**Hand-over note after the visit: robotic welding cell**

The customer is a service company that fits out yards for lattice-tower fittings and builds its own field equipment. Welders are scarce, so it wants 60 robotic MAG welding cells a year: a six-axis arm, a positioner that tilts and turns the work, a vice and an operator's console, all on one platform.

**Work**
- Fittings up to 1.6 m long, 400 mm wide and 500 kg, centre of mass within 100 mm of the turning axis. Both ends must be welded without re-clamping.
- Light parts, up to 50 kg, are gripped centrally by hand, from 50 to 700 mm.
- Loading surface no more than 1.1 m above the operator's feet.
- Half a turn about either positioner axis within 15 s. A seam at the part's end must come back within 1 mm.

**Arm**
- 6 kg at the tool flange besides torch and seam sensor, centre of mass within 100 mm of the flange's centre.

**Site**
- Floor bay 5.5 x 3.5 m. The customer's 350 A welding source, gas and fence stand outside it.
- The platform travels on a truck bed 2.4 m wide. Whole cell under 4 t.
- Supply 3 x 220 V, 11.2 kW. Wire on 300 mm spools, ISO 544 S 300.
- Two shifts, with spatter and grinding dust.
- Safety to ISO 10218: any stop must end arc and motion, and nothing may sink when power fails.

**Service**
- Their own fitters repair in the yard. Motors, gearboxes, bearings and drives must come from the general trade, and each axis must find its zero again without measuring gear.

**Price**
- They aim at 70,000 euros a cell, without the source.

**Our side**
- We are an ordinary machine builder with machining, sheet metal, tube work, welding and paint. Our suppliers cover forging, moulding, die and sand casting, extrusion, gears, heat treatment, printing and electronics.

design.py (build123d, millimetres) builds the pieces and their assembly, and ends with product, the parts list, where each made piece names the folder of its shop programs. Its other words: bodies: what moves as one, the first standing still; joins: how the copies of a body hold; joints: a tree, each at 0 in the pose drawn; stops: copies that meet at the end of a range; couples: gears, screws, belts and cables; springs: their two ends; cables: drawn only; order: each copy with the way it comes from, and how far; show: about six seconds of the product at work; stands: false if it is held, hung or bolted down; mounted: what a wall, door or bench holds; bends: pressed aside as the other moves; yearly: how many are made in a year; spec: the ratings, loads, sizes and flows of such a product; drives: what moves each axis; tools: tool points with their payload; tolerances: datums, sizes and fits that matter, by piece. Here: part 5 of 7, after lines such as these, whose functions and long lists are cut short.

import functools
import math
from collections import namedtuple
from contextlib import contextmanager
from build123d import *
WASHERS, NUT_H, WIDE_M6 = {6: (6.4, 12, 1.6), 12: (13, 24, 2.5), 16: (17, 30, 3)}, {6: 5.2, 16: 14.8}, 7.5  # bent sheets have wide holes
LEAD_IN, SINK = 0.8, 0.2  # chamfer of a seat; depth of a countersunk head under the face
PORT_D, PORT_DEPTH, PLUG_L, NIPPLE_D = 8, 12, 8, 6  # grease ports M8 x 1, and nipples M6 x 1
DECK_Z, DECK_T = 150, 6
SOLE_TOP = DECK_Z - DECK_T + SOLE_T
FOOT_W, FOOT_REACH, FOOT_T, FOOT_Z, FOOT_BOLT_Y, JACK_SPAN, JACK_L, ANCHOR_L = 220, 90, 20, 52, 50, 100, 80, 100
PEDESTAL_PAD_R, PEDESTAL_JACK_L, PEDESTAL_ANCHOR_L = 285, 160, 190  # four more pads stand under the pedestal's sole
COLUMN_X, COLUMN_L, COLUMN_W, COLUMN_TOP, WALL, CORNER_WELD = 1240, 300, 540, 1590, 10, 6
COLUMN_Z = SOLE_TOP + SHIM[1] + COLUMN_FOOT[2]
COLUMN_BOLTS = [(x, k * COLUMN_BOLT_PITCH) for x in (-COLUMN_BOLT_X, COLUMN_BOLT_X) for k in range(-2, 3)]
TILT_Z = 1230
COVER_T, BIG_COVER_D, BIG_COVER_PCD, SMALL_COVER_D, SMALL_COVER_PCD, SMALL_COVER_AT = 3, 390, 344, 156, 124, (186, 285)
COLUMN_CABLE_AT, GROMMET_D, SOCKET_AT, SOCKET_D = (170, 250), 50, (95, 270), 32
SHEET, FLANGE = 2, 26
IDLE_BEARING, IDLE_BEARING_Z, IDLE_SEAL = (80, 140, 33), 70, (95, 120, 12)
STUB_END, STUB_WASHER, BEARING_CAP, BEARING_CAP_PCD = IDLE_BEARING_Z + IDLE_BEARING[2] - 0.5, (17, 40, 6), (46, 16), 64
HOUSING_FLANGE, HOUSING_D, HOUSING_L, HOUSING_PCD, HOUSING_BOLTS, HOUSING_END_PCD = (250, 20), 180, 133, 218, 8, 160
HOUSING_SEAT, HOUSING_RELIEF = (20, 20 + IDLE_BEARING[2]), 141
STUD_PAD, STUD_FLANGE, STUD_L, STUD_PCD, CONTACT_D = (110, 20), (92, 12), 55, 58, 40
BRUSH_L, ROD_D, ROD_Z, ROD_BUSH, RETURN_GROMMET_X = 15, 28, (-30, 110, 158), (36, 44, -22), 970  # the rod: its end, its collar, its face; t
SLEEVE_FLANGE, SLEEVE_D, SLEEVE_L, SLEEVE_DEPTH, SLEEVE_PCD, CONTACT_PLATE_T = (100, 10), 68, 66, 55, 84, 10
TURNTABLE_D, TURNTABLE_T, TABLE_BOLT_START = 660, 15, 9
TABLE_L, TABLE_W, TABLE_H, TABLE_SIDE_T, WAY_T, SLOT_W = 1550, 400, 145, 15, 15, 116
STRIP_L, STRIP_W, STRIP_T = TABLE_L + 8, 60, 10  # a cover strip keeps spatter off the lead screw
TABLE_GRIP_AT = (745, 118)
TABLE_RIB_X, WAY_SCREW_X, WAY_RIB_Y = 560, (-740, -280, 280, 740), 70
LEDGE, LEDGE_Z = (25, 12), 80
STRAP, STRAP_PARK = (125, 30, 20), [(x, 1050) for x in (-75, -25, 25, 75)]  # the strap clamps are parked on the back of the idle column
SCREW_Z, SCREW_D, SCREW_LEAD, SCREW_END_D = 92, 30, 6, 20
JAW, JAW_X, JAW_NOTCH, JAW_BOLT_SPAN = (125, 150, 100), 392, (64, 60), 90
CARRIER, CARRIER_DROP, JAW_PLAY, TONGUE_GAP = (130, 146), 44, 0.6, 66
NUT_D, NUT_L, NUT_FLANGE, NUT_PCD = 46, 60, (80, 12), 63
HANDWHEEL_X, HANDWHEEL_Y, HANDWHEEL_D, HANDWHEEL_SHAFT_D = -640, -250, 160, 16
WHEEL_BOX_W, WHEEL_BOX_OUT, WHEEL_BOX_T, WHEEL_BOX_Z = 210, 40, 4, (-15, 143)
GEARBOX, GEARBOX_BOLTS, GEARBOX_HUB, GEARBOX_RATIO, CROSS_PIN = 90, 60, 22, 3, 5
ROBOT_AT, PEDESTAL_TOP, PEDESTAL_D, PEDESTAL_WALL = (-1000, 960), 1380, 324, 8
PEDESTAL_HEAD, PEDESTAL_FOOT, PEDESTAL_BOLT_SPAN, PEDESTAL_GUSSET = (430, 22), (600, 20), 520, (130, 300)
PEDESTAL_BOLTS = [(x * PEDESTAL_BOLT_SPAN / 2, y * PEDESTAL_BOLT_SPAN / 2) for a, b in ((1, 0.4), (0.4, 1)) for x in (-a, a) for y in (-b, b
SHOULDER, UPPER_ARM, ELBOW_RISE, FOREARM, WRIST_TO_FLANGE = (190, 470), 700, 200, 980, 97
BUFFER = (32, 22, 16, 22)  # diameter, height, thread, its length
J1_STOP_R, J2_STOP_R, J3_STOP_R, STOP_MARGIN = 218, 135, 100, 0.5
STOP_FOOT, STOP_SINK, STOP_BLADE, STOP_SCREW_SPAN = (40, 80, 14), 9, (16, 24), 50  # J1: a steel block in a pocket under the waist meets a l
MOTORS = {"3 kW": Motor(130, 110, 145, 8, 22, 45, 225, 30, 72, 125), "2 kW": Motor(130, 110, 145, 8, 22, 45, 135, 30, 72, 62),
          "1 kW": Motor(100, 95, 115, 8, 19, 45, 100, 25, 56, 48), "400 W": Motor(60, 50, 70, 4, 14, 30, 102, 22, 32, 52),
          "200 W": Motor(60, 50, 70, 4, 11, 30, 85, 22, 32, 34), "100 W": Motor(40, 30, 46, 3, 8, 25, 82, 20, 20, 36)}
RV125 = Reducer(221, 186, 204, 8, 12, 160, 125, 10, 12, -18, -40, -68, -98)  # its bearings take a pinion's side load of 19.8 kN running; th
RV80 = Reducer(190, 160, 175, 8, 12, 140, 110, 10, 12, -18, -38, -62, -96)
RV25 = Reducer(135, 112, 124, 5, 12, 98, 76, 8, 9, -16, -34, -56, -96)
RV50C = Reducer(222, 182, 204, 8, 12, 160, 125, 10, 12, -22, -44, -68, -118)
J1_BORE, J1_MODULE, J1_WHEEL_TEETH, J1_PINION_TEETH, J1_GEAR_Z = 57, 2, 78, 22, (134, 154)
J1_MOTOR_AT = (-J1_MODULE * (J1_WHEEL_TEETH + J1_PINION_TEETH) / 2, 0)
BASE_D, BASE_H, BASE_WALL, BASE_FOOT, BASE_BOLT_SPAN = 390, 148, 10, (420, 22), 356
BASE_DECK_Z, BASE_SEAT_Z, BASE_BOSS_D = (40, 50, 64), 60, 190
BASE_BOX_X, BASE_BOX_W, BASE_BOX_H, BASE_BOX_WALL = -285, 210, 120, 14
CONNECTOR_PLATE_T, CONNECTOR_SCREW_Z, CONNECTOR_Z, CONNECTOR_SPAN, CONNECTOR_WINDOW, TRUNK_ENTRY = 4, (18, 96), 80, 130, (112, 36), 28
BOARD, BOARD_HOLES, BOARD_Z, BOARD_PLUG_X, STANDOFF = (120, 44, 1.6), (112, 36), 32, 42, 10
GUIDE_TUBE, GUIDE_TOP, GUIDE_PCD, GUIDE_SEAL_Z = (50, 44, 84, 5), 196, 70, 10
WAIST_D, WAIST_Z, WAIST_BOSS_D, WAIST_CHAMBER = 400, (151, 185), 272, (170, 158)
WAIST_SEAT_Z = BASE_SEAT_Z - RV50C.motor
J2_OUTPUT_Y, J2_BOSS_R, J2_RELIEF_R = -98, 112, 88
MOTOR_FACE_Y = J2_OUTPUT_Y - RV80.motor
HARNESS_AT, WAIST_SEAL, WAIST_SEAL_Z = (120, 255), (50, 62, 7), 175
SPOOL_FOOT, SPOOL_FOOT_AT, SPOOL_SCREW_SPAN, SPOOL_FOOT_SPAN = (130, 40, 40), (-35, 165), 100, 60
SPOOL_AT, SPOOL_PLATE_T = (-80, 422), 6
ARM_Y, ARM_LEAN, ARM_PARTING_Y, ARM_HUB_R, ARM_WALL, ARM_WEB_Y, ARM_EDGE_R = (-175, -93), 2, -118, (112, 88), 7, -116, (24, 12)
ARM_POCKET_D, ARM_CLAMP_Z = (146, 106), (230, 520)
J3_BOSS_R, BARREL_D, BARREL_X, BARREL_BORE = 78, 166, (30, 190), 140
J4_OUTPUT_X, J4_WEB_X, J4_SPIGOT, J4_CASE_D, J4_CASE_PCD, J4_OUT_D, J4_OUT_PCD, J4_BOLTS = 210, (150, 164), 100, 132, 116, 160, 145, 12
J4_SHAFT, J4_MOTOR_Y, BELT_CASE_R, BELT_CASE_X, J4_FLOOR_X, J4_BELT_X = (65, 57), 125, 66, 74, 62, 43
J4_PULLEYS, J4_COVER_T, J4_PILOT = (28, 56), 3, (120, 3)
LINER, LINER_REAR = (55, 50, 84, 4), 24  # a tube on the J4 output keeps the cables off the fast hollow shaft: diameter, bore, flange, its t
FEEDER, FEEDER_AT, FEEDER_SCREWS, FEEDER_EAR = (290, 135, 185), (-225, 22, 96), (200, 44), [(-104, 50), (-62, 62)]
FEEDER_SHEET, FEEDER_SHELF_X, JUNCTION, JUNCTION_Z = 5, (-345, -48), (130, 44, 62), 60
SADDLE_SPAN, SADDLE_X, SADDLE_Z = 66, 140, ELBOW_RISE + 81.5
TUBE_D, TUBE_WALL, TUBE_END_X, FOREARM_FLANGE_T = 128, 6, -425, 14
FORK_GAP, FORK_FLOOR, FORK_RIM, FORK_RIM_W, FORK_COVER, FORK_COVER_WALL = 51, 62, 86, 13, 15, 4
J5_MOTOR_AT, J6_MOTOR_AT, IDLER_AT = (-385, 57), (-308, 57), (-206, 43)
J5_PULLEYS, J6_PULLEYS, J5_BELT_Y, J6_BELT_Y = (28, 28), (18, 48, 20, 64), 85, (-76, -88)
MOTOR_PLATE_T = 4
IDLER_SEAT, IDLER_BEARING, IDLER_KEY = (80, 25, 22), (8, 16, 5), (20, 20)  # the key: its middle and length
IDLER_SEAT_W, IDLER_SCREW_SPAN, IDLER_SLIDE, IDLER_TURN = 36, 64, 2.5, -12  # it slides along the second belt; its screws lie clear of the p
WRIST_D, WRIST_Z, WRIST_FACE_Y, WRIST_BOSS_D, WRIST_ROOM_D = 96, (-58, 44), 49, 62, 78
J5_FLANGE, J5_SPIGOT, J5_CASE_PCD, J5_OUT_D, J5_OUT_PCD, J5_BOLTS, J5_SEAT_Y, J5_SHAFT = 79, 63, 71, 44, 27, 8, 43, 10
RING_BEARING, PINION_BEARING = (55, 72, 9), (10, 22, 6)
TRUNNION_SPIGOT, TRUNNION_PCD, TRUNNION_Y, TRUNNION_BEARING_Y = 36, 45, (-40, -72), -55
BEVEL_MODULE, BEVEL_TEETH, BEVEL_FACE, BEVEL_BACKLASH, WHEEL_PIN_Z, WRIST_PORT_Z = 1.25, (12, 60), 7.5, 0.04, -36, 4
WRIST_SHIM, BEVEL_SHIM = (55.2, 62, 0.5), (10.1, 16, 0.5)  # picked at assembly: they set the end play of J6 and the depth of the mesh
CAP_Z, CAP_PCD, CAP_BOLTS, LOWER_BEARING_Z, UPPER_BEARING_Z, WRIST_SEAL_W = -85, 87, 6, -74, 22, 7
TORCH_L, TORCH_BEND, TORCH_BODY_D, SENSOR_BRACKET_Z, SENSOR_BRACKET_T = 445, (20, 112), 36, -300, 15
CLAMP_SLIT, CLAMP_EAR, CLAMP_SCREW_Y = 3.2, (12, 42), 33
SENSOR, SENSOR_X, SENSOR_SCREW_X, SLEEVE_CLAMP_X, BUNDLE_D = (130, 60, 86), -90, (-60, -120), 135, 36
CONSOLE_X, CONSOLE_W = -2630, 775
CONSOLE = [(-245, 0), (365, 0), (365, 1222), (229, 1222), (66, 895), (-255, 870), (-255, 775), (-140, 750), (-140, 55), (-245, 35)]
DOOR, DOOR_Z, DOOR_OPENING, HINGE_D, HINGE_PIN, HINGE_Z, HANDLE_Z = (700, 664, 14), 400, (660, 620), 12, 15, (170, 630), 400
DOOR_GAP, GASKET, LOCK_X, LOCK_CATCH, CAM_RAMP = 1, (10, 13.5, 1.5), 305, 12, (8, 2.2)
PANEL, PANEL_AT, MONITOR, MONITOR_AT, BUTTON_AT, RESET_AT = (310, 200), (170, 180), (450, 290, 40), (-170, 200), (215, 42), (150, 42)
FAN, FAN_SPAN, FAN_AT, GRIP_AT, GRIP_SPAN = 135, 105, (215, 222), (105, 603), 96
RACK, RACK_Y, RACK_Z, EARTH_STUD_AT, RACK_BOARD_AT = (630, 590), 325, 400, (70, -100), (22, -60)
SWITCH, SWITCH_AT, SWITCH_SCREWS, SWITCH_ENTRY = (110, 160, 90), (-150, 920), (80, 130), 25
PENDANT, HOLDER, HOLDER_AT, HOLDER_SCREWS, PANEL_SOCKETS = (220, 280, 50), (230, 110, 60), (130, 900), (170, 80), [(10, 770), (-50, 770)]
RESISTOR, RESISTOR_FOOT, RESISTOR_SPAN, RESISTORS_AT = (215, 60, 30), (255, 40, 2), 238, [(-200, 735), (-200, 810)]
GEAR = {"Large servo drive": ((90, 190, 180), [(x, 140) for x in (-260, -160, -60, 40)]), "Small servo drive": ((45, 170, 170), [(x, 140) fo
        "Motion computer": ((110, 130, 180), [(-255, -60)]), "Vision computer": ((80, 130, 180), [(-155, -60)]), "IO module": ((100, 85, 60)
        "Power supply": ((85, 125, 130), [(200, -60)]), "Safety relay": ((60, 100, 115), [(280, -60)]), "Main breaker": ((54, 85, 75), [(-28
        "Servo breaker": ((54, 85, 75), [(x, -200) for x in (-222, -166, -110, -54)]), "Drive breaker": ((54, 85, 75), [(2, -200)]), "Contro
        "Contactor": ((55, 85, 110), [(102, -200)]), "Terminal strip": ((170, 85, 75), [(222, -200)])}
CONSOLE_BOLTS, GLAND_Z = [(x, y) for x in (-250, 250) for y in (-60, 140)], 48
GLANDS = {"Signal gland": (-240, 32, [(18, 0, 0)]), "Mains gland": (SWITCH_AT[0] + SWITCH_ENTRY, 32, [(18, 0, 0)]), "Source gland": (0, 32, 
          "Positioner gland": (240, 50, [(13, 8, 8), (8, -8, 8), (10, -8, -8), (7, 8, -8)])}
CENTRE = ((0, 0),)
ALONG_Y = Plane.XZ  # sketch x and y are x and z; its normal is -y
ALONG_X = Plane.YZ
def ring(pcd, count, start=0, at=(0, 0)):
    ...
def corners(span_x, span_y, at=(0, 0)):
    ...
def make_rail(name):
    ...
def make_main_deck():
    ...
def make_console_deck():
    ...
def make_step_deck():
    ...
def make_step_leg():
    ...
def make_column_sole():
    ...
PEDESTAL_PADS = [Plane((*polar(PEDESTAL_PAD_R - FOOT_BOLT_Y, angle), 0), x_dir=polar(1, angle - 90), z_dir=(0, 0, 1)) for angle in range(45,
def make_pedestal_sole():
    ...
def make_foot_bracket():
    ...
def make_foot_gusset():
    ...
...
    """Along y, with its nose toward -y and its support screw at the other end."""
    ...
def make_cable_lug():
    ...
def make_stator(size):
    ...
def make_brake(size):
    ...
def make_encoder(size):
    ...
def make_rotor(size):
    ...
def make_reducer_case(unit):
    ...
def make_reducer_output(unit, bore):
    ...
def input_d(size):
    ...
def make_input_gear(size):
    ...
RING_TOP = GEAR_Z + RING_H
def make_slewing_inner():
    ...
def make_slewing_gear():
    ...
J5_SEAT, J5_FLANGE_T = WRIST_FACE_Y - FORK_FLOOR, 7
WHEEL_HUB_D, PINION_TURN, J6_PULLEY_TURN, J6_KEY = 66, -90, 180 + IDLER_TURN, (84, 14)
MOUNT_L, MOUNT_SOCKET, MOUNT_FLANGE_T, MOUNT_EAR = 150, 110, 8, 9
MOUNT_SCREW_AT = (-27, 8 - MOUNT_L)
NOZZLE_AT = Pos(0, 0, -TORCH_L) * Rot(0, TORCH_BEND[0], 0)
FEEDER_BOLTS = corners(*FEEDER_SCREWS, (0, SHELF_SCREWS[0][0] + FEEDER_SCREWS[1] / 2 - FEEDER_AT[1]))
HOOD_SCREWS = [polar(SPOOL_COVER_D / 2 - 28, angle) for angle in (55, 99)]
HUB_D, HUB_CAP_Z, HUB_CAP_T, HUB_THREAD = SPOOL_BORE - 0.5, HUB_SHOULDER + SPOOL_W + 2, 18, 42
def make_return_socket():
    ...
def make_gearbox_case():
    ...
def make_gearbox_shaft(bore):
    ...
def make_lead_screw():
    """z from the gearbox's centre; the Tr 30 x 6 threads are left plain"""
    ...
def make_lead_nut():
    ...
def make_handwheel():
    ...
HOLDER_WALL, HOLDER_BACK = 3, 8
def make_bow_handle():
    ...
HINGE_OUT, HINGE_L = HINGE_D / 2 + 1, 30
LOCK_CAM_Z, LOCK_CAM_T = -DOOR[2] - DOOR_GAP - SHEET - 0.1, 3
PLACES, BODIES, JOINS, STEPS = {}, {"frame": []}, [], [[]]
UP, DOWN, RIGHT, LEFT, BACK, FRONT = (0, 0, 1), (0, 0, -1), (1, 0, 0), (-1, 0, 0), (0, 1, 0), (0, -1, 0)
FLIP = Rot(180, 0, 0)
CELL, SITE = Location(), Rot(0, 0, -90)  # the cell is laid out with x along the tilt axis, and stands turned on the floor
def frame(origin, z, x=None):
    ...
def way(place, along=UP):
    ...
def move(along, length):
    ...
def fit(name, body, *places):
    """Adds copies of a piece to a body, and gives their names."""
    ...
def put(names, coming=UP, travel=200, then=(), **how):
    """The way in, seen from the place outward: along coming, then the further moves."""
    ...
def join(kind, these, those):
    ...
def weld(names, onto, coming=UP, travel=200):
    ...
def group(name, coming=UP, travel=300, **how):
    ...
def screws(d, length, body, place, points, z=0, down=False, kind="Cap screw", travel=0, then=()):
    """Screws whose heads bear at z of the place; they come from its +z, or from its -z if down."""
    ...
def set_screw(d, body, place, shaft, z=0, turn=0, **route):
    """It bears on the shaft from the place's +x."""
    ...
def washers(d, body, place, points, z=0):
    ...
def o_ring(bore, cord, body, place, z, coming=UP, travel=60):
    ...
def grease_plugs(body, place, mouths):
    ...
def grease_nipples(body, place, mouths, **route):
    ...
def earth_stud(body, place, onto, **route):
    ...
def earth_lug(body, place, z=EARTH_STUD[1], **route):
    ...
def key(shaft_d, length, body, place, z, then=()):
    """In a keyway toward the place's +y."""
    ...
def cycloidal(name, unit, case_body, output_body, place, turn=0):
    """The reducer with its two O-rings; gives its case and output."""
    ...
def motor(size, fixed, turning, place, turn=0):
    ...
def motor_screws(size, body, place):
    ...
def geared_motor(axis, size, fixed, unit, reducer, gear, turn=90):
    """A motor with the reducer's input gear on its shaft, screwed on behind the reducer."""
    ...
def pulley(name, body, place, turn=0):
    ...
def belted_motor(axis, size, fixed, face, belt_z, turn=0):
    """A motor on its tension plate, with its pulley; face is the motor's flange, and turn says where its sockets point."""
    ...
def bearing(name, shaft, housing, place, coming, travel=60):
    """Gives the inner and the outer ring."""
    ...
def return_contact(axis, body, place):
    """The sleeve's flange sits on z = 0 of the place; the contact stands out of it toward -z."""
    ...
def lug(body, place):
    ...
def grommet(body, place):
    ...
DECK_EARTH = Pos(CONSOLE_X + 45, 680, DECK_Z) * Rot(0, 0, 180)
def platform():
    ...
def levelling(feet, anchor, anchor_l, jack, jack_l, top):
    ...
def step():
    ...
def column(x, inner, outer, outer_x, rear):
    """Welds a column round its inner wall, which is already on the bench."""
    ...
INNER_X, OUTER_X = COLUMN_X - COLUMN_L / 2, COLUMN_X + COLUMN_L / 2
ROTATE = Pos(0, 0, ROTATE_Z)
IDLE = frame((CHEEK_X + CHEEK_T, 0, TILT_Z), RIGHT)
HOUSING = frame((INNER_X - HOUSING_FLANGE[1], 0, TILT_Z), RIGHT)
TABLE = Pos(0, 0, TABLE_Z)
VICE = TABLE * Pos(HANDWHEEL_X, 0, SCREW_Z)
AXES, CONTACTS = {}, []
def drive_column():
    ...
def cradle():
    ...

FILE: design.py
def idle_column():
    with group("idle column", RIGHT):
        wall = put(fit("Bearing wall", "frame", frame((INNER_X, 0, 0), RIGHT)))
        weld(fit("Bearing pad", "frame", frame((INNER_X + WALL, 0, TILT_Z), RIGHT)), wall, RIGHT)
        column(COLUMN_X, wall, "Cover wall", OUTER_X - WALL, "Column cable side")
        socket = frame((COLUMN_X + SOCKET_AT[0], COLUMN_W / 2, SOCKET_AT[1]), BACK)
        put(fit("Return socket", "frame", socket), BACK, 60)
        put(fit(f"Lock nut M{SOCKET_D}", "frame", socket * Pos(0, 0, -WALL) * FLIP), FRONT, 66, [move(RIGHT, 200)])
        housing = put(fit("Bearing housing", "frame", HOUSING), LEFT)
        screws(12, 50, "frame", HOUSING, ring(HOUSING_PCD, HOUSING_BOLTS), 0, True)
        join("press", put(fit("Idle seal", "frame", HOUSING), LEFT, 30), housing)
        grease_nipples("frame", HOUSING, HOUSING_PORTS)
        park = frame((COLUMN_X, COLUMN_W / 2, 0), BACK, LEFT)
        put(fit("Strap clamp", "frame", *[park * Pos(x, z) for x, z in STRAP_PARK]), BACK, 20)
        screws(12, 50, "frame", park, STRAP_PARK, washers(12, "frame", park, STRAP_PARK, STRAP[2]))
    screws(16, 40, "frame", Pos(COLUMN_X, 0), COLUMN_BOLTS, COLUMN_Z)
    rings = bearing("Idle bearing", "cradle", "frame", IDLE * Pos(0, 0, IDLE_BEARING_Z), RIGHT, 330)
    join("press", rings[:1], ["Stub shaft-1"])
    join("press", rings[1:], housing)
    cap = IDLE * Pos(0, 0, IDLE_BEARING_Z + IDLE_BEARING[2])
    put(fit("Bearing cap", "cradle", cap), RIGHT, 300)
    screws(8, 30, "cradle", cap, BEARING_CAP_SCREWS, BEARING_CAP[1])
    with group("bearing spacer", RIGHT, 300):
        spacer = put(fit("Bearing spacer", "frame", HOUSING * Pos(0, 0, HOUSING_SEAT[1])))
        join("press", put(fit("Idle seal", "frame", HOUSING * Pos(0, 0, HOUSING_SEAT[1] + 2)), LEFT, 30), spacer)
    bush = put(fit("Rod bush", "cradle", IDLE), RIGHT, 420)
    join("glue", bush, ["Stub shaft-1"])
    join("glue", put(fit("Return rod", "cradle", IDLE), RIGHT, 440), bush)
    lug("cradle", frame((IDLE.position.X + ROD_Z[0], 0, TILT_Z), LEFT, DOWN))
    plate = HOUSING * Pos(0, 0, HOUSING_L)
    put(fit("Contact plate", "frame", plate), RIGHT, 220)
    screws(8, 25, "frame", plate, ring(HOUSING_END_PCD, 4), CONTACT_PLATE_T)
    return_contact("tilt", "frame", plate * Pos(0, 0, CONTACT_PLATE_T) * Rot(0, 0, -90))
    for name, at, pcd, count in (("Bearing cover", TILT_AT, BIG_COVER_PCD, 6), ("Hand hole cover", SMALL_COVER_AT, SMALL_COVER_PCD, 2)):
        place = frame((OUTER_X, *at), RIGHT)
        put(fit(name, "frame", place), RIGHT)
        screws(8, 12, "frame", place, ring(pcd, count), COVER_T)


def bow_handle(body, place, screw=12, wall=SHEET, **route):
    put(fit("Bow handle", body, place), way(place), 30)
    screws(6, screw, body, place, ring(GRIP_SPAN, 2), -wall, True, **route)


def flange_bush(place, screw):
    put(fit("Flange bush", "table", place), way(place), 70)
    screws(6, screw, "table", place, ring(END_BUSH_PCD, 2), 6)


def cross_pin(body, place, z, holds):
    pin = place * frame((0, -15, z), BACK)
    join("press", put(fit("Cross pin", body, pin), way(pin), 40), holds)


def table():
    bracket = TABLE * frame((HANDWHEEL_X, -TABLE_W / 2, sum(WHEEL_BOX_Z) / 2), BACK)
    with group("table"):
        bottom = put(fit("Table bottom", "table", TABLE))
        disc = weld(fit("Turntable", "table", TABLE * Pos(0, 0, -TURNTABLE_T)), bottom, DOWN)
        weld(fit("Ring spacer", "table", ROTATE * Rot(0, 0, TABLE_BOLT_START) * Pos(0, 0, RING_TOP)), disc, DOWN)
        weld(fit("Stud pad", "table", TABLE * Pos(0, 0, -TURNTABLE_T) * FLIP), disc, DOWN)
        sides = weld(fit("Table side", "table", *[TABLE * frame((0, y, 0), FRONT) for y in (-TABLE_INSIDE / 2, TABLE_W / 2)]), bottom)
        weld(fit("Table rib", "table", *[TABLE * frame((x - TABLE_SIDE_T / 2, 0, 0), RIGHT) for x in (-TABLE_RIB_X, 0, TABLE_RIB_X)]), bottom + sides)
        weld(fit("Table end", "table", *[TABLE * frame((x, 0, 0), RIGHT) for x in (-TABLE_L / 2, TABLE_L / 2 - TABLE_SIDE_T)]), bottom + sides)
        for side, coming in zip(sides, (FRONT, BACK)):
            weld(fit("Table ledge", "table", TABLE * Pos(TABLE_L / 2 - LEDGE_L, coming[1] * (TABLE_W + LEDGE[0]) / 2, LEDGE_Z)), [side], coming)
        weld(fit("Handwheel bracket", "table", bracket), sides[:1], FRONT)
        stud = TABLE * Pos(0, 0, -TURNTABLE_T - STUD_PAD[1]) * FLIP
        put(fit("Return stud", "table", stud), DOWN)
        screws(8, 25, "table", stud, ring(STUD_PCD, 4), STUD_FLANGE[1])
    screws(16, 65, "table", TABLE, TABLE_BOLTS, WALL)
    along, outward = VICE * frame((0, 0, 0), RIGHT), VICE * frame((0, 0, 0), FRONT)
    jaws = {"left jaw": TABLE * frame((-JAW_X, 0, SCREW_Z), UP, LEFT), "right jaw": TABLE * Pos(JAW_X, 0, SCREW_Z)}
    nuts = {body: place * frame((CARRIER[0] / 2, 0, 0), RIGHT) for body, place in jaws.items()}
    with group("vice", LEFT, 25, then=[move(UP, 220)]):
        screw = put(fit("Lead screw", "lead screw", along))
        for (body, place), coming in zip(jaws.items(), (LEFT, RIGHT)):
            put(fit("Nut carrier", body, place), coming, 480)
            put(fit("Lead nut", body, nuts[body]), coming, 400)
            screws(6, 16, body, nuts[body], ring(NUT_PCD, 4, 45), 5)
        gearbox = put(fit("Gearbox case", "table", VICE) + fit("Gearbox output", "lead screw", along) + fit("Gearbox input", "handwheel", outward), LEFT, 60)
        cross_pin("lead screw", along, SHAFT_PIN, screw + gearbox[1:2])
    screws(8, 25, "table", TABLE, corners(GEARBOX_BOLTS, GEARBOX_BOLTS, (HANDWHEEL_X, 0)), 0, True)
    flange_bush(TABLE * frame((TABLE_L / 2, 0, SCREW_Z), RIGHT), 16)
    shaft = put(fit("Handwheel shaft", "handwheel", outward), FRONT, 260)
    cross_pin("handwheel", outward, SHAFT_PIN, shaft + gearbox[2:])
    flange_bush(outward * Pos(0, 0, TABLE_W / 2 + WHEEL_BOX_OUT), 20)
    inside = outward * Pos(0, 0, TABLE_W / 2 + WHEEL_BOX_OUT - WHEEL_BOX_T) * FLIP
    for name, z in (("Washer M6", 0), ("Nut M6", WASHERS[6][2])):
        put(fit(name, "table", *[inside * Pos(x, y, z) for x, y in ring(END_BUSH_PCD, 2)]), BACK, 15, [move(UP, 100)])
    wheel = put(fit("Handwheel", "handwheel", outward * Pos(0, 0, WHEEL_AT)), FRONT, 40)
    cross_pin("handwheel", outward, WHEEL_PIN, shaft + wheel)
    rear, front = (TABLE * Rot(0, 0, turn) * Pos(0, 0, TABLE_H) for turn in (0, 180))
    put(fit("Cover strip", "table", rear))
    screws(8, 30, "table", rear, STRIP_SCREWS, STRIP_T - SINK, kind="Countersunk screw")
    put(fit("Table way", "table", rear))
    with group("front way"):
        put(fit("Table way", "table", front))
        bow_handle("table", front * Pos(-TABLE_GRIP_AT[0], TABLE_GRIP_AT[1], WAY_T) * Rot(0, 0, 90), 25, WAY_T)
    for place in (rear, front):
        screws(8, 30, "table", place, WAY_SCREWS, WAY_T - SINK, kind="Countersunk screw")
    for (body, place), name in zip(jaws.items(), ("Notched jaw", "Plain jaw")):
        place = place * Pos(0, 0, TABLE_H + WAY_T + 0.05 - SCREW_Z)
        put(fit(name, body, place))
        screws(12, 50, body, place, JAW_BOLTS, 27)


ARM = Pos(*ROBOT_AT, PEDESTAL_TOP) * Rot(0, 0, -90)
UPPER = ARM * Pos(SHOULDER[0], 0, SHOULDER[1])
ARM_OUTSIDE = UPPER * ARM_FACE.location
ELBOW = UPPER * Pos(0, 0, UPPER_ARM)
WRIST = ELBOW * Pos(FOREARM, 0, ELBOW_RISE)
TOOL = WRIST * Pos(0, 0, -WRIST_TO_FLANGE)
RIGHTWARD, FORWARD = ALONG_Y.location, ALONG_X.location
LEFTWARD = RIGHTWARD * FLIP
ARM_RIGHT, ARM_LEFT, ARM_FRONT, ARM_REAR = LEFT, RIGHT, FRONT, BACK


def pedestal():
    at = Pos(*ROBOT_AT)
    with group("pedestal"):
        foot = put(fit("Pedestal foot", "frame", at * Pos(0, 0, SOLE_TOP)))
        at *= Pos(0, 0, SOLE_TOP + PEDESTAL_FOOT[1])
        tube = weld(fit("Pedestal tube", "frame", at), foot)
        weld(fit("Pedestal gusset", "frame", *[at * Rot(0, 0, 90 * k) * frame((PEDESTAL_D / 2, WALL / 2, 0), FRONT) for k in range(4)]), foot + tube)
        head = weld(fit("Pedestal head", "frame", ARM * Pos(0, 0, -PEDESTAL_HEAD[1])), tube)
        join("press", put(fit("Base dowel", "frame", *[ARM * Pos(x, y, -13) for x, y in BASE_DOWELS]), UP, 30), head)
    screws(16, 40, "frame", at, PEDESTAL_BOLTS, washers(16, "frame", at, PEDESTAL_BOLTS))


def buffers(body, *places):
    put(fit("Stop buffer", body, *places), way(places[0]), BUFFER[3] + 5)


def battery_board(place):
    put(fit("Board standoff", "frame", *[place * Pos(x, y) for x, y in corners(*BOARD_HOLES)]), way(place), 10)
    put(fit("Battery board", "frame", place * Pos(0, 0, STANDOFF)), way(place), 20)
    screws(3, 6, "frame", place, corners(*BOARD_HOLES), STANDOFF + BOARD[2])


def base_and_waist():
    reducer, face = ARM * Pos(0, 0, BASE_SEAT_Z) * FLIP, ARM * Pos(*J1_MOTOR_AT, WAIST_SEAT_Z) * FLIP
    with group("base and waist"):
        put(fit("Waist", "waist", ARM))
        grease_plugs("waist", ARM, J1_MOUTHS + J2_MOUTHS)
        grommet("waist", ARM * RIGHTWARD * Pos(*HARNESS_AT, -J2_CASE_Y) * FLIP)
        with group("centre gear", DOWN, 100):  # it stands on its hub while its bearing is pressed on
            gear = put(fit("RV50C centre gear", "J1 gear", ARM))
            inner, outer = bearing("Centre gear bearing", "J1 gear", "waist", ARM * Pos(0, 0, WAIST_CHAMBER[1]), UP)
            join("press", [inner], gear)
        join("press", [outer], ["Waist-1"])
        with group("J1 reducer", DOWN, 100):
            cycloidal("RV50C", RV50C, "waist", "frame", reducer)
        screws(8, 35, "waist", reducer, case_bolts(RV50C), RV50C.front)
        stop = ARM * Pos(J1_STOP_R, 0, STOP_Z) * FLIP
        put(fit("Stop block", "waist", stop), DOWN, 30)
        screws(10, 30, "waist", stop, STOP_SCREWS, STOP_FOOT[2] - SINK, kind="Countersunk screw")
        put(fit("Arm base", "frame", ARM), DOWN)
        screws(10, 35, "frame", ARM, output_bolts(RV50C), BASE_DECK_Z[0], True)
        with group("cable guide", DOWN, 200):
            put(fit("Cable guide", "frame", ARM * Pos(0, 0, BASE_DECK_Z[0])))
            o_ring(GUIDE_TUBE[0] - 3, 1.5, "frame", ARM, BASE_DECK_Z[0] + GUIDE_SEAL_Z, travel=160)
        screws(4, 12, "frame", ARM, ring(GUIDE_PCD, 3), BASE_DECK_Z[0] - GUIDE_TUBE[3], True)
        join("press", put(fit("Waist seal", "waist", ARM * Pos(0, 0, WAIST_SEAL_Z)), UP, 40), ["Waist-1"])
        join("press", put(fit("Guide bush", "frame", ARM * Pos(0, 0, GUIDE_TOP)), UP, 20), ["Cable guide-1"])
    screws(16, 45, "frame", ARM, BASE_BOLTS, BASE_FOOT[1])
    plate = ARM * frame((BASE_BOX_X, 0, 0), LEFT, FRONT)
    with group("connector plate", ARM_REAR, 80):
        put(fit("Connector plate", "frame", plate))
        socket = plate * Pos(0, CONNECTOR_Z, CONNECTOR_PLATE_T)
        put(fit("Heavy connector", "frame", socket), ARM_REAR, 40)
        screws(4, 8, "frame", socket, corners(CONNECTOR_SPAN, 32), 4)
        battery_board(plate * Pos(0, BOARD_Z) * Rot(0, 180, 0))
    screws(5, 12, "frame", plate, CONNECTOR_SCREWS, CONNECTOR_PLATE_T)
    turn = 180 / J1_PINION_TEETH
    with group("J1 motor", UP, 80):
        AXES["J1"] = {"motor": motor("2 kW", "waist", "J1 rotor", face, turn), "at": face, "face": face, "size": "2 kW"}
        put(fit("RV50C input gear", "J1 rotor", face * Rot(0, 0, turn)), DOWN, 60)
        set_screw(6, "J1 rotor", face, MOTORS["2 kW"].shaft, 15, turn + 180)
    motor_screws("2 kW", "waist", face)


def cycloidal_joint(axis, name, unit, size, case_body, output_body, place, turn):
    with group(f"{axis} reducer", ARM_RIGHT, 60):
        parts = cycloidal(name, unit, case_body, output_body, place)
    screws(unit.screw, {8: 35, 5: 30}[unit.screw], case_body, place, case_bolts(unit), unit.front)
    servo, gear = geared_motor(axis, size, case_body, unit, place, f"{name} input gear", turn)
    AXES[axis] = {**servo, "input": [gear, parts[1]], "at": place}


def upper_arm():
    j2, j3 = (link * RIGHTWARD * Pos(0, 0, -J2_OUTPUT_Y) for link in (UPPER, ELBOW))
    outside = UPPER * RIGHTWARD
    cycloidal_joint("J2", "RV80", RV80, "2 kW", "waist", "upper arm", j2, 90)
    buffers("waist", *[ARM * RIGHTWARD * Pos(x, z, -J2_CASE_Y) for x, z in J2_STOPS])
    with group("upper arm", ARM_RIGHT, 80):
        put(fit("Upper arm", "upper arm", UPPER))
        buffers("upper arm", *[outside * Pos(x, z, -ARM_Y[1]) * FLIP for x, z in ARM_STOPS])
        put(fit("Cable saddle", "upper arm", *[ARM_OUTSIDE * Pos(0, z) for z in ARM_CLAMP_Z]), ARM_RIGHT, 20)
        screws(6, 12, "upper arm", ARM_OUTSIDE, ARM_CLAMP_SCREWS, 2)
    screws(10, 35, "upper arm", outside, output_bolts(RV80), -ARM_WEB_Y)
    roll = ELBOW * FORWARD * Pos(*J4_AT)
    with group("elbow", ARM_LEFT, 80):
        put(fit("Elbow", "elbow", ELBOW))
        grease_plugs("elbow", ELBOW, J3_MOUTHS)
        cycloidal_joint("J3", "RV25", RV25, "1 kW", "elbow", "upper arm", j3, 0)
        buffers("elbow", *[ELBOW * RIGHTWARD * Pos(x, z, -J3_CASE_Y) for x, z in J3_STOPS])
        with group("J4 reducer", ARM_FRONT, 180):
            put(fit("J4 reducer case", "elbow", roll) + fit("J4 reducer output", "forearm", roll) + fit("J4 wave generator", "J4 wave", roll))
            pulley("J4 pulley", "J4 wave", roll * Pos(0, 0, J4_BELT_X) * FLIP)
        screws(5, 25, "elbow", roll, ring(J4_CASE_PCD, J4_BOLTS), J4_WEB_X[0], True, travel=300)
        face = ELBOW * FORWARD * Pos(*J4_MOTOR_AT, J4_FLOOR_X) * FLIP
        AXES["J4"] = {"motor": belted_motor("J4", "400 W", "elbow", face, J4_FLOOR_X - J4_BELT_X, -90), "at": face}
        put(fit("J4 belt", "elbow", ELBOW * FORWARD * Pos(0, 0, J4_BELT_X)), in_place="wound")  # each belt is slipped over its pulleys while its plate is slack
        cover = ELBOW * FORWARD * Pos(0, 0, BARREL_X[0] - J4_COVER_T)
        put(fit("J4 cover", "elbow", cover), ARM_REAR, 10, [move(UP, 200)])
        screws(4, 12, "elbow", cover, J4_COVER_SCREWS, 0, True)
        put(fit("J4 liner", "forearm", roll), ARM_FRONT, 200)
        screws(4, 12, "forearm", roll, LINER_SCREWS, J4_OUTPUT_X + LINER[3])
    screws(8, 35, "upper arm", outside, output_bolts(RV25, ARM_HUBS[1]), -ARM_WEB_Y)
    join("press", put(fit("Forearm dowel", "forearm", *[roll * Pos(x, y, J4_OUTPUT_X - 8) for x, y in J4_DOWELS]), ARM_FRONT, 20), ["J4 reducer output-1"])
    put(fit("Forearm", "forearm", WRIST), ARM_FRONT, 40)
    for k, side in enumerate((UP, DOWN)):
        screws(5, 25, "forearm", roll, J4_OUT_BOLTS[6 * k:6 * k + 6], J4_OUTPUT_X + FOREARM_FLANGE_T, then=[move(side, 200)])


def wrist():
    right, left = WRIST * RIGHTWARD, WRIST * LEFTWARD
    reducer = right * Pos(0, 0, -WRIST_FACE_Y)
    put(fit("Wrist", "wrist", WRIST), ARM_FRONT, 130)
    grease_plugs("wrist", WRIST, WRIST_MOUTHS)
    with group("J5 reducer", ARM_LEFT, 70):
        put(fit("J5 reducer case", "forearm", reducer) + fit("J5 reducer output", "wrist", reducer) + fit("J5 wave generator", "J5 wave", reducer))
        pulley("J5 pulley", "J5 wave", left * Pos(0, 0, J5_BELT_Y))
    screws(3, 16, "forearm", reducer, J5_CASE_BOLTS, J5_SEAT - J5_FLANGE_T, True)
    screws(4, 12, "wrist", right, J5_OUT_BOLTS, -J5_SEAT_Y)
    with group("J6 shaft", DOWN, 160):
        cap = put(fit("Wrist cap", "wrist", WRIST))
        o_ring(WRIST_ROOM_D - 3, 1.5, "wrist", WRIST, CAP_SEAL_Z)
        join("press", bearing("Ring bearing", "flange", "wrist", WRIST * Pos(0, 0, LOWER_BEARING_Z), DOWN)[1:], cap)
        join("press", put(fit("Lower wrist seal", "wrist", WRIST * Pos(0, 0, CAP_Z + 1)), DOWN, 20), cap)
        flange = put(fit("Tool flange", "flange", WRIST), DOWN, 160)
        wheel = put(fit("Bevel wheel", "flange", WRIST), UP, 130)
        for turn in (0, 180):
            pin = WRIST * Rot(0, 0, turn) * frame((WHEEL_HUB_D / 2 - 10.2, 0, WHEEL_PIN_Z), RIGHT)
            join("press", put(fit("Wheel pin", "flange", pin), way(pin), 15), wheel + flange)
    screws(4, 35, "wrist", WRIST, CAP_SCREWS, CAP_Z, True, travel=60)
    join("press", bearing("Ring bearing", "flange", "wrist", WRIST * Pos(0, 0, UPPER_BEARING_Z), UP)[1:], ["Wrist-1"])
    join("press", ["Ring bearing inner ring-1", "Ring bearing inner ring-2"], ["Tool flange-1"])
    put(fit("Wrist shim", "flange", WRIST * Pos(0, 0, CIRCLIP_Z - WRIST_SHIM[2])), UP, 30)
    join("snap", put(fit("Circlip", "flange", WRIST * Pos(0, 0, CIRCLIP_Z)), UP, 30), ["Tool flange-1"])
    join("press", put(fit("Upper wrist seal", "wrist", WRIST * Pos(0, 0, WRIST_Z[1] - 1 - WRIST_SEAL_W)), UP, 20), ["Wrist-1"])
    with group("trunnion", ARM_RIGHT, 80):
        trunnion = put(fit("Trunnion", "wrist", right))
        o_ring(TRUNNION_SPIGOT - 3, 1.5, "wrist", right, TRUNNION_SEAL_Z, DOWN)
        with group("bevel pinion", ARM_LEFT, 70):  # a sleeve passes over the teeth and presses on the outer ring
            pinion = put(fit("Bevel pinion", "J6 pinion", right * Rot(0, 0, PINION_TURN)))
            put(fit("Bevel shim", "J6 pinion", right * Pos(0, 0, -TRUNNION_Y[0] - BEVEL_SHIM[2])), ARM_RIGHT, 60)
            head_rings = bearing("Pinion bearing", "J6 pinion", "wrist", right * Pos(0, 0, -TRUNNION_Y[0]), ARM_RIGHT)
        tail_rings = bearing("Pinion bearing", "J6 pinion", "wrist", right * Pos(0, 0, -TRUNNION_Y[1] - PINION_BEARING[2]), ARM_RIGHT)  # pressed on both rings at once, with pinion and trunnion backed
        for inner, outer in (head_rings, tail_rings):
            join("press", [inner], pinion)
            join("press", [outer], trunnion)
        inner, outer = bearing("Ring bearing", "wrist", "forearm", right * Pos(0, 0, -TRUNNION_BEARING_Y), ARM_LEFT)
        join("press", [inner], trunnion)
    join("press", [outer], ["Forearm-1"])
    screws(4, 35, "wrist", right, TRUNNION_SCREWS, -TRUNNION_Y[1])
    key(PINION_BEARING[0], J6_KEY[1], "J6 pinion", right * Rot(0, 0, J6_PULLEY_TURN), J6_KEY[0], [move(ARM_RIGHT, 40)])
    pulley("J6 pulley", "J6 pinion", right * Pos(0, 0, -J6_BELT_Y[1]), J6_PULLEY_TURN)
    idler = right * Pos(*IDLER_AT, FORK_FLOOR)
    with group("idler", ARM_RIGHT, 70):
        seat_ = put(fit("Idler seat", "forearm", idler * Rot(0, 0, IDLER_TURN)))
        with group("idler shaft", ARM_LEFT, 70):  # shaft and bearings are pressed in as the bevel pinion's are
            shaft = put(fit("Idler shaft", "J6 idler", idler * Rot(0, 0, IDLER_TURN)))
            head_rings = bearing("Idler bearing", "J6 idler", "forearm", idler * Pos(0, 0, MOTOR_PLATE_T - IDLER_SEAT[2]), ARM_RIGHT)
        tail_rings = bearing("Idler bearing", "J6 idler", "forearm", idler * Pos(0, 0, MOTOR_PLATE_T - IDLER_BEARING[2]), ARM_RIGHT)
        key(IDLER_BEARING[0], IDLER_KEY[1], "J6 idler", idler * Rot(0, 0, IDLER_TURN), IDLER_KEY[0])
        for inner, outer in (head_rings, tail_rings):
            join("press", [inner], shaft)
            join("press", [outer], seat_)
    for name, y in zip(("Idler large pulley", "Idler small pulley"), J6_BELT_Y):
        pulley(name, "J6 idler", right * Pos(*IDLER_AT, -y), IDLER_TURN)
    for axis, size, face, y, turn in (("J5", "200 W", right * Pos(*J5_MOTOR_AT, -FORK_FLOOR) * FLIP, J5_BELT_Y, 180), ("J6", "100 W", right * Pos(*J6_MOTOR_AT, FORK_FLOOR), -J6_BELT_Y[0], 0)):
        AXES[axis] = {"motor": belted_motor(axis, size, "forearm", face, y - FORK_FLOOR, turn), "at": face}
    for name, y in (("J5 belt", J5_BELT_Y), ("J6 first belt", J6_BELT_Y[0]), ("J6 second belt", J6_BELT_Y[1])):
        put(fit(name, "forearm", right * Pos(0, 0, -y)), in_place="wound")
    screws(4, 12, "forearm", right, IDLER_SCREWS, FORK_FLOOR + MOTOR_PLATE_T, travel=60)
    put(fit("Right belt cover", "forearm", right * Pos(0, 0, FORK_RIM)), ARM_RIGHT, 30)
    screws(4, 16, "forearm", right, COVER_SCREWS, FORK_RIM + COVER_SINK)
    put(fit("Left belt cover", "forearm", left * Pos(0, 0, FORK_RIM)), ARM_LEFT, 30)
    screws(4, 16, "forearm", right, COVER_SCREWS, -FORK_RIM - COVER_SINK, True)


SPOOL = ARM * RIGHTWARD * Pos(*SPOOL_AT, -SPOOL_FOOT_AT[1] - SPOOL_FOOT[1] / 2 - SPOOL_PLATE_T) * Rot(0, 180, 0)
FEEDER_PLACE = ELBOW * Pos(*FEEDER_AT)
JUNCTION_PLACE = ELBOW * LEFTWARD * Pos(FEEDER_AT[0], -JUNCTION_Z, MOTOR_FACE_Y + FEEDER_SHEET)
FEEDER_EARTH = JUNCTION_PLACE * Pos(-88, 0)

def welding_gear():
    join("press", put(fit("Tool dowel", "flange", *[TOOL * Pos(x, y, -6) for x, y in TOOL_DOWEL]), DOWN, 20), ["Tool flange-1"])
    mount = put(fit("Shock mount", "flange", TOOL), DOWN, 30)
    screws(4, 16, "flange", TOOL, TOOL_SCREWS, -MOUNT_FLANGE_T, True, travel=MOUNT_L + 20)
    bracket = TOOL * Pos(0, 0, SENSOR_BRACKET_Z)
    with group("torch", DOWN, 80):
        torch = put(fit("Torch", "flange", TOOL) + fit("Gas nozzle", "flange", TOOL * NOZZLE_AT))[:1]
        join("clamp", put(fit("Sensor bracket", "flange", bracket), UP, 220), torch)
        screws(6, 25, "flange", bracket * FORWARD, [(CLAMP_SCREW_Y, SENSOR_BRACKET_T / 2)], CLAMP_EAR[0])
        put(fit("Seam sensor", "flange", TOOL), ARM_LEFT, 100)
        screws(5, 25, "flange", bracket * RIGHTWARD, [(x, SENSOR_BRACKET_T / 2) for x in SENSOR_SCREW_X], SENSOR[1] / 3 + 14)
        put(fit("Sleeve clamp", "flange", bracket * Pos(SLEEVE_CLAMP_X, 0, SENSOR_BRACKET_T)), UP, 30)
        screws(5, 25, "flange", bracket, ring(20, 2, at=(SLEEVE_CLAMP_X, 0)), 0, True)
    screws(6, 16, "flange", TOOL * FORWARD, [MOUNT_SCREW_AT], MOUNT_EAR)
    join("clamp", mount, torch)
    with group("feeder", ARM_REAR, 320):
        earth_stud("elbow", FEEDER_EARTH, put(fit("Feeder bracket", "elbow", ELBOW * frame((SHELF_MID, 0, 0), UP, BACK))))
        earth_lug("elbow", FEEDER_EARTH)
        put(fit("Wire feeder", "elbow", FEEDER_PLACE), UP, 30)
        screws(6, 16, "elbow", FEEDER_PLACE, FEEDER_BOLTS, -FEEDER_SHEET, True)
        put(fit("Junction box", "elbow", JUNCTION_PLACE), ARM_LEFT, 100)
        screws(5, 12, "elbow", JUNCTION_PLACE, JUNCTION_SCREWS, -FEEDER_SHEET, True)
    screws(8, 20, "elbow", ELBOW * RIGHTWARD, FEEDER_EAR, -MOTOR_FACE_Y - FEEDER_SHEET, True)
    put(fit("Cable saddle", "elbow", ELBOW * Pos(SADDLE_X, 0, SADDLE_Z)), UP, 20)
    screws(6, 12, "elbow", ELBOW, SADDLE_SCREWS, SADDLE_Z + 2)
    foot = ARM * Pos(*SPOOL_FOOT_AT, WAIST_SEAT_Z)
    put(fit("Spool foot", "waist", foot), UP, 40)
    screws(8, 50, "waist", foot, ring(SPOOL_FOOT_SPAN, 2), SPOOL_FOOT[2])
    plate = ARM * RIGHTWARD * Pos(0, 0, -SPOOL_FOOT_AT[1] - SPOOL_FOOT[1] / 2 - SPOOL_PLATE_T)
    with group("spool holder", ARM_LEFT, 60):
        put(fit("Spool plate", "waist", plate))
        put(fit("Spool cover", "waist", SPOOL), ARM_LEFT, 30)
        put(fit("Spool hub", "waist", SPOOL * Pos(0, 0, 3)), ARM_LEFT, 60)
        screws(6, 20, "waist", plate, HUB_SCREWS, SPOOL_PLATE_T)
        put(fit("Spool cap", "waist", SPOOL * Pos(0, 0, 3 + HUB_CAP_Z)), ARM_LEFT, 30)
        put(fit("Spool hood", "waist", SPOOL), UP, 100)
        screws(5, 8, "waist", SPOOL, HOOD_SCREWS, 3, travel=150)
    screws(10, 25, "waist", plate, SPOOL_SCREWS, 0, True)


DESK = frame((CONSOLE_X, 0, DECK_Z), UP, BACK)
DESK_SLOPE = DESK * SLOPE.location
RACK_PLACE = frame((CONSOLE_X, RACK_FLANGE_Y, DECK_Z + RACK_Z), BACK, UP)
RACK_FACE = frame((CONSOLE_X, RACK_Y, DECK_Z + RACK_Z), FRONT)
HINGE_AT = (CONSOLE_X - DOOR[0] / 2 - HINGE_OUT, CONSOLE[7][0] - HINGE_OUT)
DOOR_PLACE = frame((CONSOLE_X, CONSOLE[7][0] - DOOR_GAP, DECK_Z + DOOR_Z), BACK)
DOOR_FACE = DOOR_PLACE * Pos(0, 0, -DOOR[2]) * FLIP
LOCK = DOOR_FACE * Pos(LOCK_X, 0)
LOCK_OPEN = LOCK * Rot(0, 0, -90)
RACK_EARTH, CABINET_EARTH, DOOR_EARTH = RACK_FACE * Pos(*EARTH_STUD_AT), Pos(CONSOLE_X + 170, 20, DECK_Z + SHEET), DOOR_PLACE * Pos(-280, 250, SHEET - DOOR[2]) * Rot(0, 0, -90)
CABINET_CLIP, BY_DOOR = Pos(CONSOLE_X - 60, -5, DECK_Z + SHEET) * Rot(0, 0, 90), move(FRONT, 800)


def on_back(at):
    return frame((CONSOLE_X + at[0], CONSOLE[1][0], DECK_Z + at[1]), BACK, LEFT)


PENDANT_PLACE = on_back(HOLDER_AT) * Pos(0, HOLDER_WALL - HOLDER[1] / 2, HOLDER_BACK + 1)
RACK_BOARD = RACK_FACE * Pos(*RACK_BOARD_AT) * Rot(0, 0, -90)
RESISTOR_PLACES = [on_back(at) * Pos(0, 0, -SHEET) * FLIP for at in RESISTORS_AT]


def console():
    faces = [frame((CONSOLE_X + side * CONSOLE_W / 2, 0, DECK_Z), RIGHT) for side in (-1, 1)]
    with group("console"):
        back = put(fit("Console back", "frame", DESK))
        earth_stud("frame", CABINET_EARTH, back)
        sides = weld(fit("Console side", "frame", faces[0]), back, LEFT) + weld(fit("Console side", "frame", faces[1] * Pos(0, 0, -SHEET)), back, RIGHT)
        front = weld(fit("Console front", "frame", DESK), sides, FRONT)
        weld(fit("Console hood", "frame", DESK), sides, FRONT, 650)
        weld(fit("Hinge pin half", "frame", *[frame((*HINGE_AT, DECK_Z + z), UP, BACK) for z in HINGE_Z]), front, FRONT)
        for face, turn in zip(faces, (FLIP, Pos())):
            fan = face * Pos(*FAN_AT) * turn
            put(fit("Filter fan", "frame", fan), way(fan), 60)
            screws(4, 8, "frame", fan, corners(FAN_SPAN, FAN_SPAN), -SHEET, True, travel=120, then=[BY_DOOR])
            bow_handle("frame", face * Pos(*GRIP_AT) * turn, travel=120, then=[BY_DOOR])
        for name, (x, thread, _) in GLANDS.items():
            gland = frame((CONSOLE_X + x, CONSOLE[1][0], DECK_Z + GLAND_Z), FRONT)
            put(fit(name, "frame", gland * FLIP), BACK, 30)
            put(fit(f"Lock nut M{thread}", "frame", gland * Pos(0, 0, SHEET)), FRONT, 30, [move(UP, 200), BY_DOOR])
        earth_lug("frame", CABINET_EARTH, then=[move(UP, 200), BY_DOOR])
        join("glue", put(fit("Cable clip", "frame", CABINET_CLIP), UP, 200, [BY_DOOR]), back)
        for name, at, points in (("Touch panel", PANEL_AT, PANEL_SCREWS), ("Monitor", MONITOR_AT, MONITOR_SCREWS)):
            put(fit(name, "frame", DESK_SLOPE * Pos(*at)), way(DESK_SLOPE), 80)
            screws(4, 8, "frame", DESK_SLOPE, points, -SHEET, True, travel=60, then=[move(DOWN, 560), BY_DOOR])
        for name, place in (("Stop button", DESK_SLOPE * Pos(*BUTTON_AT)), ("Reset button", DESK_SLOPE * Pos(*RESET_AT))):
            put(fit(name, "frame", place), way(place), 60)
            put(fit("Ring nut", "frame", place * Pos(0, 0, -SHEET) * FLIP), way(place, DOWN), 60, [move(DOWN, 500), BY_DOOR])
        for at in PANEL_SOCKETS:
            put(fit("Panel socket", "frame", on_back(at)), BACK, 40)
            put(fit("Ring nut", "frame", on_back(at) * Pos(0, 0, -SHEET) * FLIP), FRONT, 100, [move(DOWN, 300), BY_DOOR])
        for place in RESISTOR_PLACES:
            put(fit("Braking resistor", "frame", place), FRONT, 100, [move(DOWN, 300), BY_DOOR])
            screws(6, 12, "frame", place, ring(RESISTOR_SPAN, 2), -SHEET, True)
            put(fit("Nut M6", "frame", *[place * Pos(x, y, RESISTOR_FOOT[2]) for x, y in ring(RESISTOR_SPAN, 2)]), FRONT, 100, [move(DOWN, 300), BY_DOOR])
        for name, at, spans in (("Main switch", SWITCH_AT, SWITCH_SCREWS), ("Pendant holder", HOLDER_AT, HOLDER_SCREWS)):
            put(fit(name, "frame", on_back(at)), BACK, 40)
            screws(4, 8, "frame", on_back(at), corners(*spans), -SHEET, True, travel=100, then=[move(DOWN, 400), BY_DOOR])
        join("rests", put(fit("Teach pendant", "frame", PENDANT_PLACE), UP, 150), ["Pendant holder-1"])
    floor = Pos(CONSOLE_X, 0, DECK_Z + SHEET)
    put(fit("Washer M6", "frame", *[floor * Pos(x, y) for x, y in CONSOLE_BOLTS]), UP, 120, [BY_DOOR])
    screws(6, 10, "frame", floor, CONSOLE_BOLTS, WASHERS[6][2], travel=120, then=[BY_DOOR])
    with group("rack", FRONT, 600):
        rack = put(fit("Console rack", "frame", RACK_PLACE))
        join("press", put(fit("Clinch nut", "frame", *[RACK_FACE * Pos(x, y, -SHEET) * FLIP for x, y in GEAR_SCREWS]), BACK, 10), rack)
        screws(6, 12, "frame", RACK_FACE, [EARTH_STUD_AT], -SHEET, True)
        earth_lug("frame", RACK_EARTH, 0)
        for name, (_, spots) in GEAR.items():
            put(fit(name, "frame", *[RACK_FACE * Pos(*at) for at in spots]), FRONT, 30)
        screws(4, 8, "frame", RACK_FACE, GEAR_SCREWS, 3)
        battery_board(RACK_BOARD)
    screws(6, 12, "frame", RACK_PLACE, RACK_SCREWS, SHEET)
    put(fit("Nut M6", "frame", *[RACK_PLACE * Pos(x, y, -SHEET) * FLIP for x, y in RACK_SCREWS]), FRONT, 15)
    with group("door", UP, HINGE_PIN + 1, then=[move(FRONT, 200)]):
        door = put(fit("Console door", "door", DOOR_PLACE))
        weld(fit("Hinge socket half", "door", *[Pos(*HINGE_AT, DECK_Z + z) for z in HINGE_Z]), door, LEFT)
        earth_stud("door", DOOR_EARTH, door)
        join("glue", put(fit("Cable clip", "door", DOOR_EARTH * Pos(0, 35)), BACK, 20), door)
        earth_lug("door", DOOR_EARTH)
        bow_handle("door", DOOR_FACE * Pos(20, HANDLE_Z - DOOR_Z) * Rot(0, 0, 90))
        put(fit("Door lock", "door", LOCK) + fit("Door lock barrel", "lock", LOCK_OPEN), FRONT, 40)
        put(fit("Ring nut", "door", LOCK * Pos(0, 0, -SHEET) * FLIP), BACK, 40)
        put(fit("Door lock cam", "lock", LOCK_OPEN * Pos(0, 0, LOCK_CAM_Z) * FLIP), BACK, 20)
        screws(5, 8, "lock", LOCK_OPEN, CENTRE, LOCK_CAM_Z - LOCK_CAM_T, True)
        join("glue", put(fit("Door gasket", "door", DOOR_FACE), BACK, 40), door)


def foundation():
    with group("platform"):
        feet = platform()
    inner = [Pos(*ROBOT_AT) * pad.location for pad in PEDESTAL_PADS]
    STEPS[-1].insert(0, {"put": fit("Floor pad", "frame", *[foot * Pos(0, FOOT_BOLT_Y) for foot in feet + inner])})
    levelling(feet, "Anchor stud", ANCHOR_L, "Jack screw", JACK_L, FOOT_Z + FOOT_T)
    levelling(inner, "Long anchor stud", PEDESTAL_ANCHOR_L, "Long jack screw", PEDESTAL_JACK_L, SOLE_TOP)
    earth_lug("frame", DECK_EARTH)
    put(fit("Column shim", "frame", *[Pos(x, 0, SOLE_TOP) * Rot(0, 0, turn) for x in (-COLUMN_X, COLUMN_X) for turn in (0, 180)]), UP, 20)
    step()


for stage in (foundation, drive_column, cradle, idle_column, table, pedestal, base_and_waist, upper_arm, wrist, welding_gear, console):
    stage()


def copies(name, piece):
    return [SITE * place * piece for place in PLACES[name]]


if __name__ == "__main__":
    assembly = Compound(children=[
        *copies("Long rail", make_rail("Long rail")),  # Long rail
        *copies("Inner rail", make_rail("Inner rail")),  # Inner rail
        *copies("Front cross rail", make_rail("Front cross rail")),  # Front cross rail
        *copies("Middle cross rail", make_rail("Middle cross rail")),  # Middle cross rail
        *copies("Rear cross rail", make_rail("Rear cross rail")),  # Rear cross rail
        *copies("Front end rail", make_rail("Front end rail")),  # Front end rail
        *copies("Middle end rail", make_rail("Middle end rail")),  # Middle end rail
        *copies("Rear end rail", make_rail("Rear end rail")),  # Rear end rail
        *copies("Column sole", make_column_sole()),  # Column sole
        *copies("Pedestal sole", make_pedestal_sole()),  # Pedestal sole
        *copies("Main deck", make_main_deck()),  # Main deck
        *copies("Console deck", make_console_deck()),  # Console deck
        *copies("Earth stud", make_earth_stud()),  # Earth stud
        *copies("Foot bracket", make_foot_bracket()),  # Foot bracket
        *copies("Foot gusset", make_foot_gusset()),  # Foot gusset
        *copies("Floor pad", make_floor_pad()),  # Floor pad
        *copies("Anchor stud", make_stud(16, ANCHOR_L)),  # Anchor stud
        *copies("Jack screw", make_hex_bolt(16, JACK_L)),  # Jack screw
        *copies("Long anchor stud", make_stud(16, PEDESTAL_ANCHOR_L)),  # Long anchor stud
        *copies("Long jack screw", make_hex_bolt(16, PEDESTAL_JACK_L)),  # Long jack screw
        *copies("Earth lug", make_earth_lug()),  # Earth lug
        *copies("Column shim", make_column_shim()),  # Column shim
        *copies("Step long rail", make_rail("Step long rail")),  # Step long rail
        *copies("Step cross rail", make_rail("Step cross rail")),  # Step cross rail
        *copies("Step end rail", make_rail("Step end rail")),  # Step end rail
        *copies("Step leg", make_step_leg()),  # Step leg
        *copies("Step deck", make_step_deck()),  # Step deck
        *copies("Drive wall", make_drive_wall()),  # Drive wall
        *copies("Tilt guard", make_tilt_guard()),  # Tilt guard
        *copies("Column foot", make_column_foot()),  # Column foot
        *copies("Column side", make_column_side()),  # Column side
        *copies("Column rib", make_column_rib()),  # Column rib
        *copies("Motor wall", make_motor_wall()),  # Motor wall
        *copies("Column top", make_column_top()),  # Column top
        *copies("Eye bolt", make_eye_bolt()),  # Eye bolt
        *copies("Wall grommet", make_grommet(WALL)),  # Wall grommet
        *copies("Drive plate", make_drive_plate()),  # Drive plate
        *copies("Grease nipple", make_grease_nipple()),  # Grease nipple
        *copies("RV125 case", make_reducer_case(RV125)),  # RV125 case
        *copies("RV125 output", make_reducer_output(RV125, input_d("2 kW") + 1)),  # RV125 output
        *copies("O ring 182x2", make_o_ring(182, 2)),  # O ring 182x2
        *copies("O ring 75x2", make_o_ring(75, 2)),  # O ring 75x2
        *copies("Pinion shaft", make_pinion_shaft()),  # Pinion shaft
        *copies("Pinion key", make_pinion_key()),  # Pinion key
        *copies("Pinion", make_pinion()),  # Pinion
        *copies("Pinion washer", make_pinion_washer()),  # Pinion washer
        *copies("Motor adapter", make_motor_adapter()),  # Motor adapter
        *copies("Grease plug", make_set_screw(PORT_D, PLUG_L)),  # Grease plug
        *copies("Mesh cam", make_mesh_cam()),  # Mesh cam
        *copies("3 kW motor stator", make_stator("3 kW")),  # 3 kW motor stator
        *copies("3 kW motor brake", make_brake("3 kW")),  # 3 kW motor brake
        *copies("3 kW motor encoder", make_encoder("3 kW")),  # 3 kW motor encoder
        *copies("3 kW motor rotor", make_rotor("3 kW")),  # 3 kW motor rotor
        *copies("O ring 114x2.5", make_o_ring(114, 2.5)),  # O ring 114x2.5
        *copies("RV125 input gear", make_input_gear("2 kW")),  # RV125 input gear
        *copies("Slewing ring inner", make_slewing_inner()),  # Slewing ring inner
        *copies("Slewing ring gear", make_slewing_gear()),  # Slewing ring gear
        *copies("Lead stay", make_lead_stay()),  # Lead stay
        *copies("Stay bush", make_snap_bush()),  # Stay bush
        *copies("Lead clamp", make_twin_clamp()),  # Lead clamp
        *copies("Cap screw M6x40", make_cap_screw(6, 40)),  # Cap screw M6x40
        *copies("Motor cover", make_motor_cover()),  # Motor cover
        *copies("Motor cover end", make_motor_cover_end()),  # Motor cover end
        *copies("Beam top", make_beam_top()),  # Beam top
        *copies("Beam rib", make_beam_rib()),  # Beam rib
        *copies("Beam bottom", make_beam_bottom()),  # Beam bottom
        *copies("Beam side", make_beam_side()),  # Beam side
        *copies("Drive cheek", make_drive_cheek()),  # Drive cheek
        *copies("Clamp post", make_clamp_post()),  # Clamp post
        *copies("Ring spacer", make_ring_spacer()),  # Ring spacer
        *copies("Idle cheek", make_idle_cheek()),  # Idle cheek
        *copies("Gear guard", make_gear_guard()),  # Gear guard
        *copies("Zero post", make_zero_post()),  # Zero post
        *copies("Stub shaft", make_stub_shaft()),  # Stub shaft
        *copies("Stub washer", make_ring(*STUB_WASHER)),  # Stub washer
        *copies("2 kW motor stator", make_stator("2 kW")),  # 2 kW motor stator
        *copies("2 kW motor brake", make_brake("2 kW")),  # 2 kW motor brake
        *copies("2 kW motor encoder", make_encoder("2 kW")),  # 2 kW motor encoder
        *copies("2 kW motor rotor", make_rotor("2 kW")),  # 2 kW motor rotor
        *copies("Contact sleeve", make_contact_sleeve()),  # Contact sleeve
        *copies("Contact spring", make_contact_spring()),  # Contact spring
        *copies("Return contact", make_return_contact()),  # Return contact
        *copies("Return brush", make_brush()),  # Return brush
        *copies("Cable lug", make_cable_lug()),  # Cable lug
        *copies("Washer M6", make_ring(*WASHERS[6])),  # Washer M6
        *copies("Drive box", make_drive_box()),  # Drive box
        *copies("Drive box panel", make_drive_box_panel()),  # Drive box panel
        *copies("Name plate", make_name_plate()),  # Name plate
        *copies("Cable duct", make_cable_duct()),  # Cable duct
        *copies("Lead cover", make_lead_cover()),  # Lead cover
        *copies("Stub dowel", make_dowel(10, 40)),  # Stub dowel
        *copies("Bearing wall", make_bearing_wall()),  # Bearing wall
        *copies("Bearing pad", make_bearing_pad()),  # Bearing pad
        *copies("Column cable side", make_column_cable_side()),  # Column cable side
        *copies("Cover wall", make_cover_wall()),  # Cover wall
        *copies("Return socket", make_return_socket()),  # Return socket
        *copies("Lock nut M32", make_ring(32, 42, 8)),  # Lock nut M32
        *copies("Bearing housing", make_bearing_housing()),  # Bearing housing
        *copies("Idle seal", make_ring(*IDLE_SEAL)),  # Idle seal
        *copies("Strap clamp", make_strap_clamp()),  # Strap clamp
        *copies("Washer M12", make_ring(*WASHERS[12])),  # Washer M12
        *copies("Idle bearing inner ring", make_inner_ring(*IDLE_BEARING)),  # Idle bearing inner ring
        *copies("Idle bearing outer ring", make_outer_ring(*IDLE_BEARING)),  # Idle bearing outer ring
        *copies("Bearing cap", make_bearing_cap()),  # Bearing cap
        *copies("Bearing spacer", make_bearing_spacer()),  # Bearing spacer
        *copies("Rod bush", make_rod_bush()),  # Rod bush
        *copies("Return rod", make_return_rod()),  # Return rod
        *copies("Contact plate", make_contact_plate()),  # Contact plate
        *copies("Bearing cover", make_bearing_cover()),  # Bearing cover
        *copies("Hand hole cover", make_hand_hole_cover()),  # Hand hole cover
        *copies("Table bottom", make_table_bottom()),  # Table bottom
        *copies("Turntable", make_turntable()),  # Turntable
        *copies("Stud pad", make_stud_pad()),  # Stud pad
        *copies("Table side", make_table_side()),  # Table side
        *copies("Table rib", make_table_rib()),  # Table rib
        *copies("Table end", make_table_end()),  # Table end
        *copies("Table ledge", make_table_ledge()),  # Table ledge
        *copies("Handwheel bracket", make_handwheel_bracket()),  # Handwheel bracket
        *copies("Return stud", make_return_stud()),  # Return stud
        *copies("Lead screw", make_lead_screw()),  # Lead screw
        *copies("Nut carrier", make_nut_carrier()),  # Nut carrier
        *copies("Lead nut", make_lead_nut()),  # Lead nut
        *copies("Gearbox case", make_gearbox_case()),  # Gearbox case
        *copies("Gearbox output", make_gearbox_shaft(SCREW_END_D)),  # Gearbox output
        *copies("Gearbox input", make_gearbox_shaft(HANDWHEEL_SHAFT_D)),  # Gearbox input
        *copies("Cross pin", make_dowel(CROSS_PIN, 30)),  # Cross pin
        *copies("Flange bush", make_flange_bush()),  # Flange bush
        *copies("Handwheel shaft", make_handwheel_shaft()),  # Handwheel shaft
        *copies("Handwheel", make_handwheel()),  # Handwheel
        *copies("Cover strip", make_cover_strip()),  # Cover strip
        *copies("Table way", make_table_way()),  # Table way
        *copies("Bow handle", make_bow_handle()),  # Bow handle
        *copies("Notched jaw", make_notched_jaw()),  # Notched jaw
        *copies("Plain jaw", make_plain_jaw()),  # Plain jaw
        *copies("Pedestal foot", make_pedestal_foot()),  # Pedestal foot
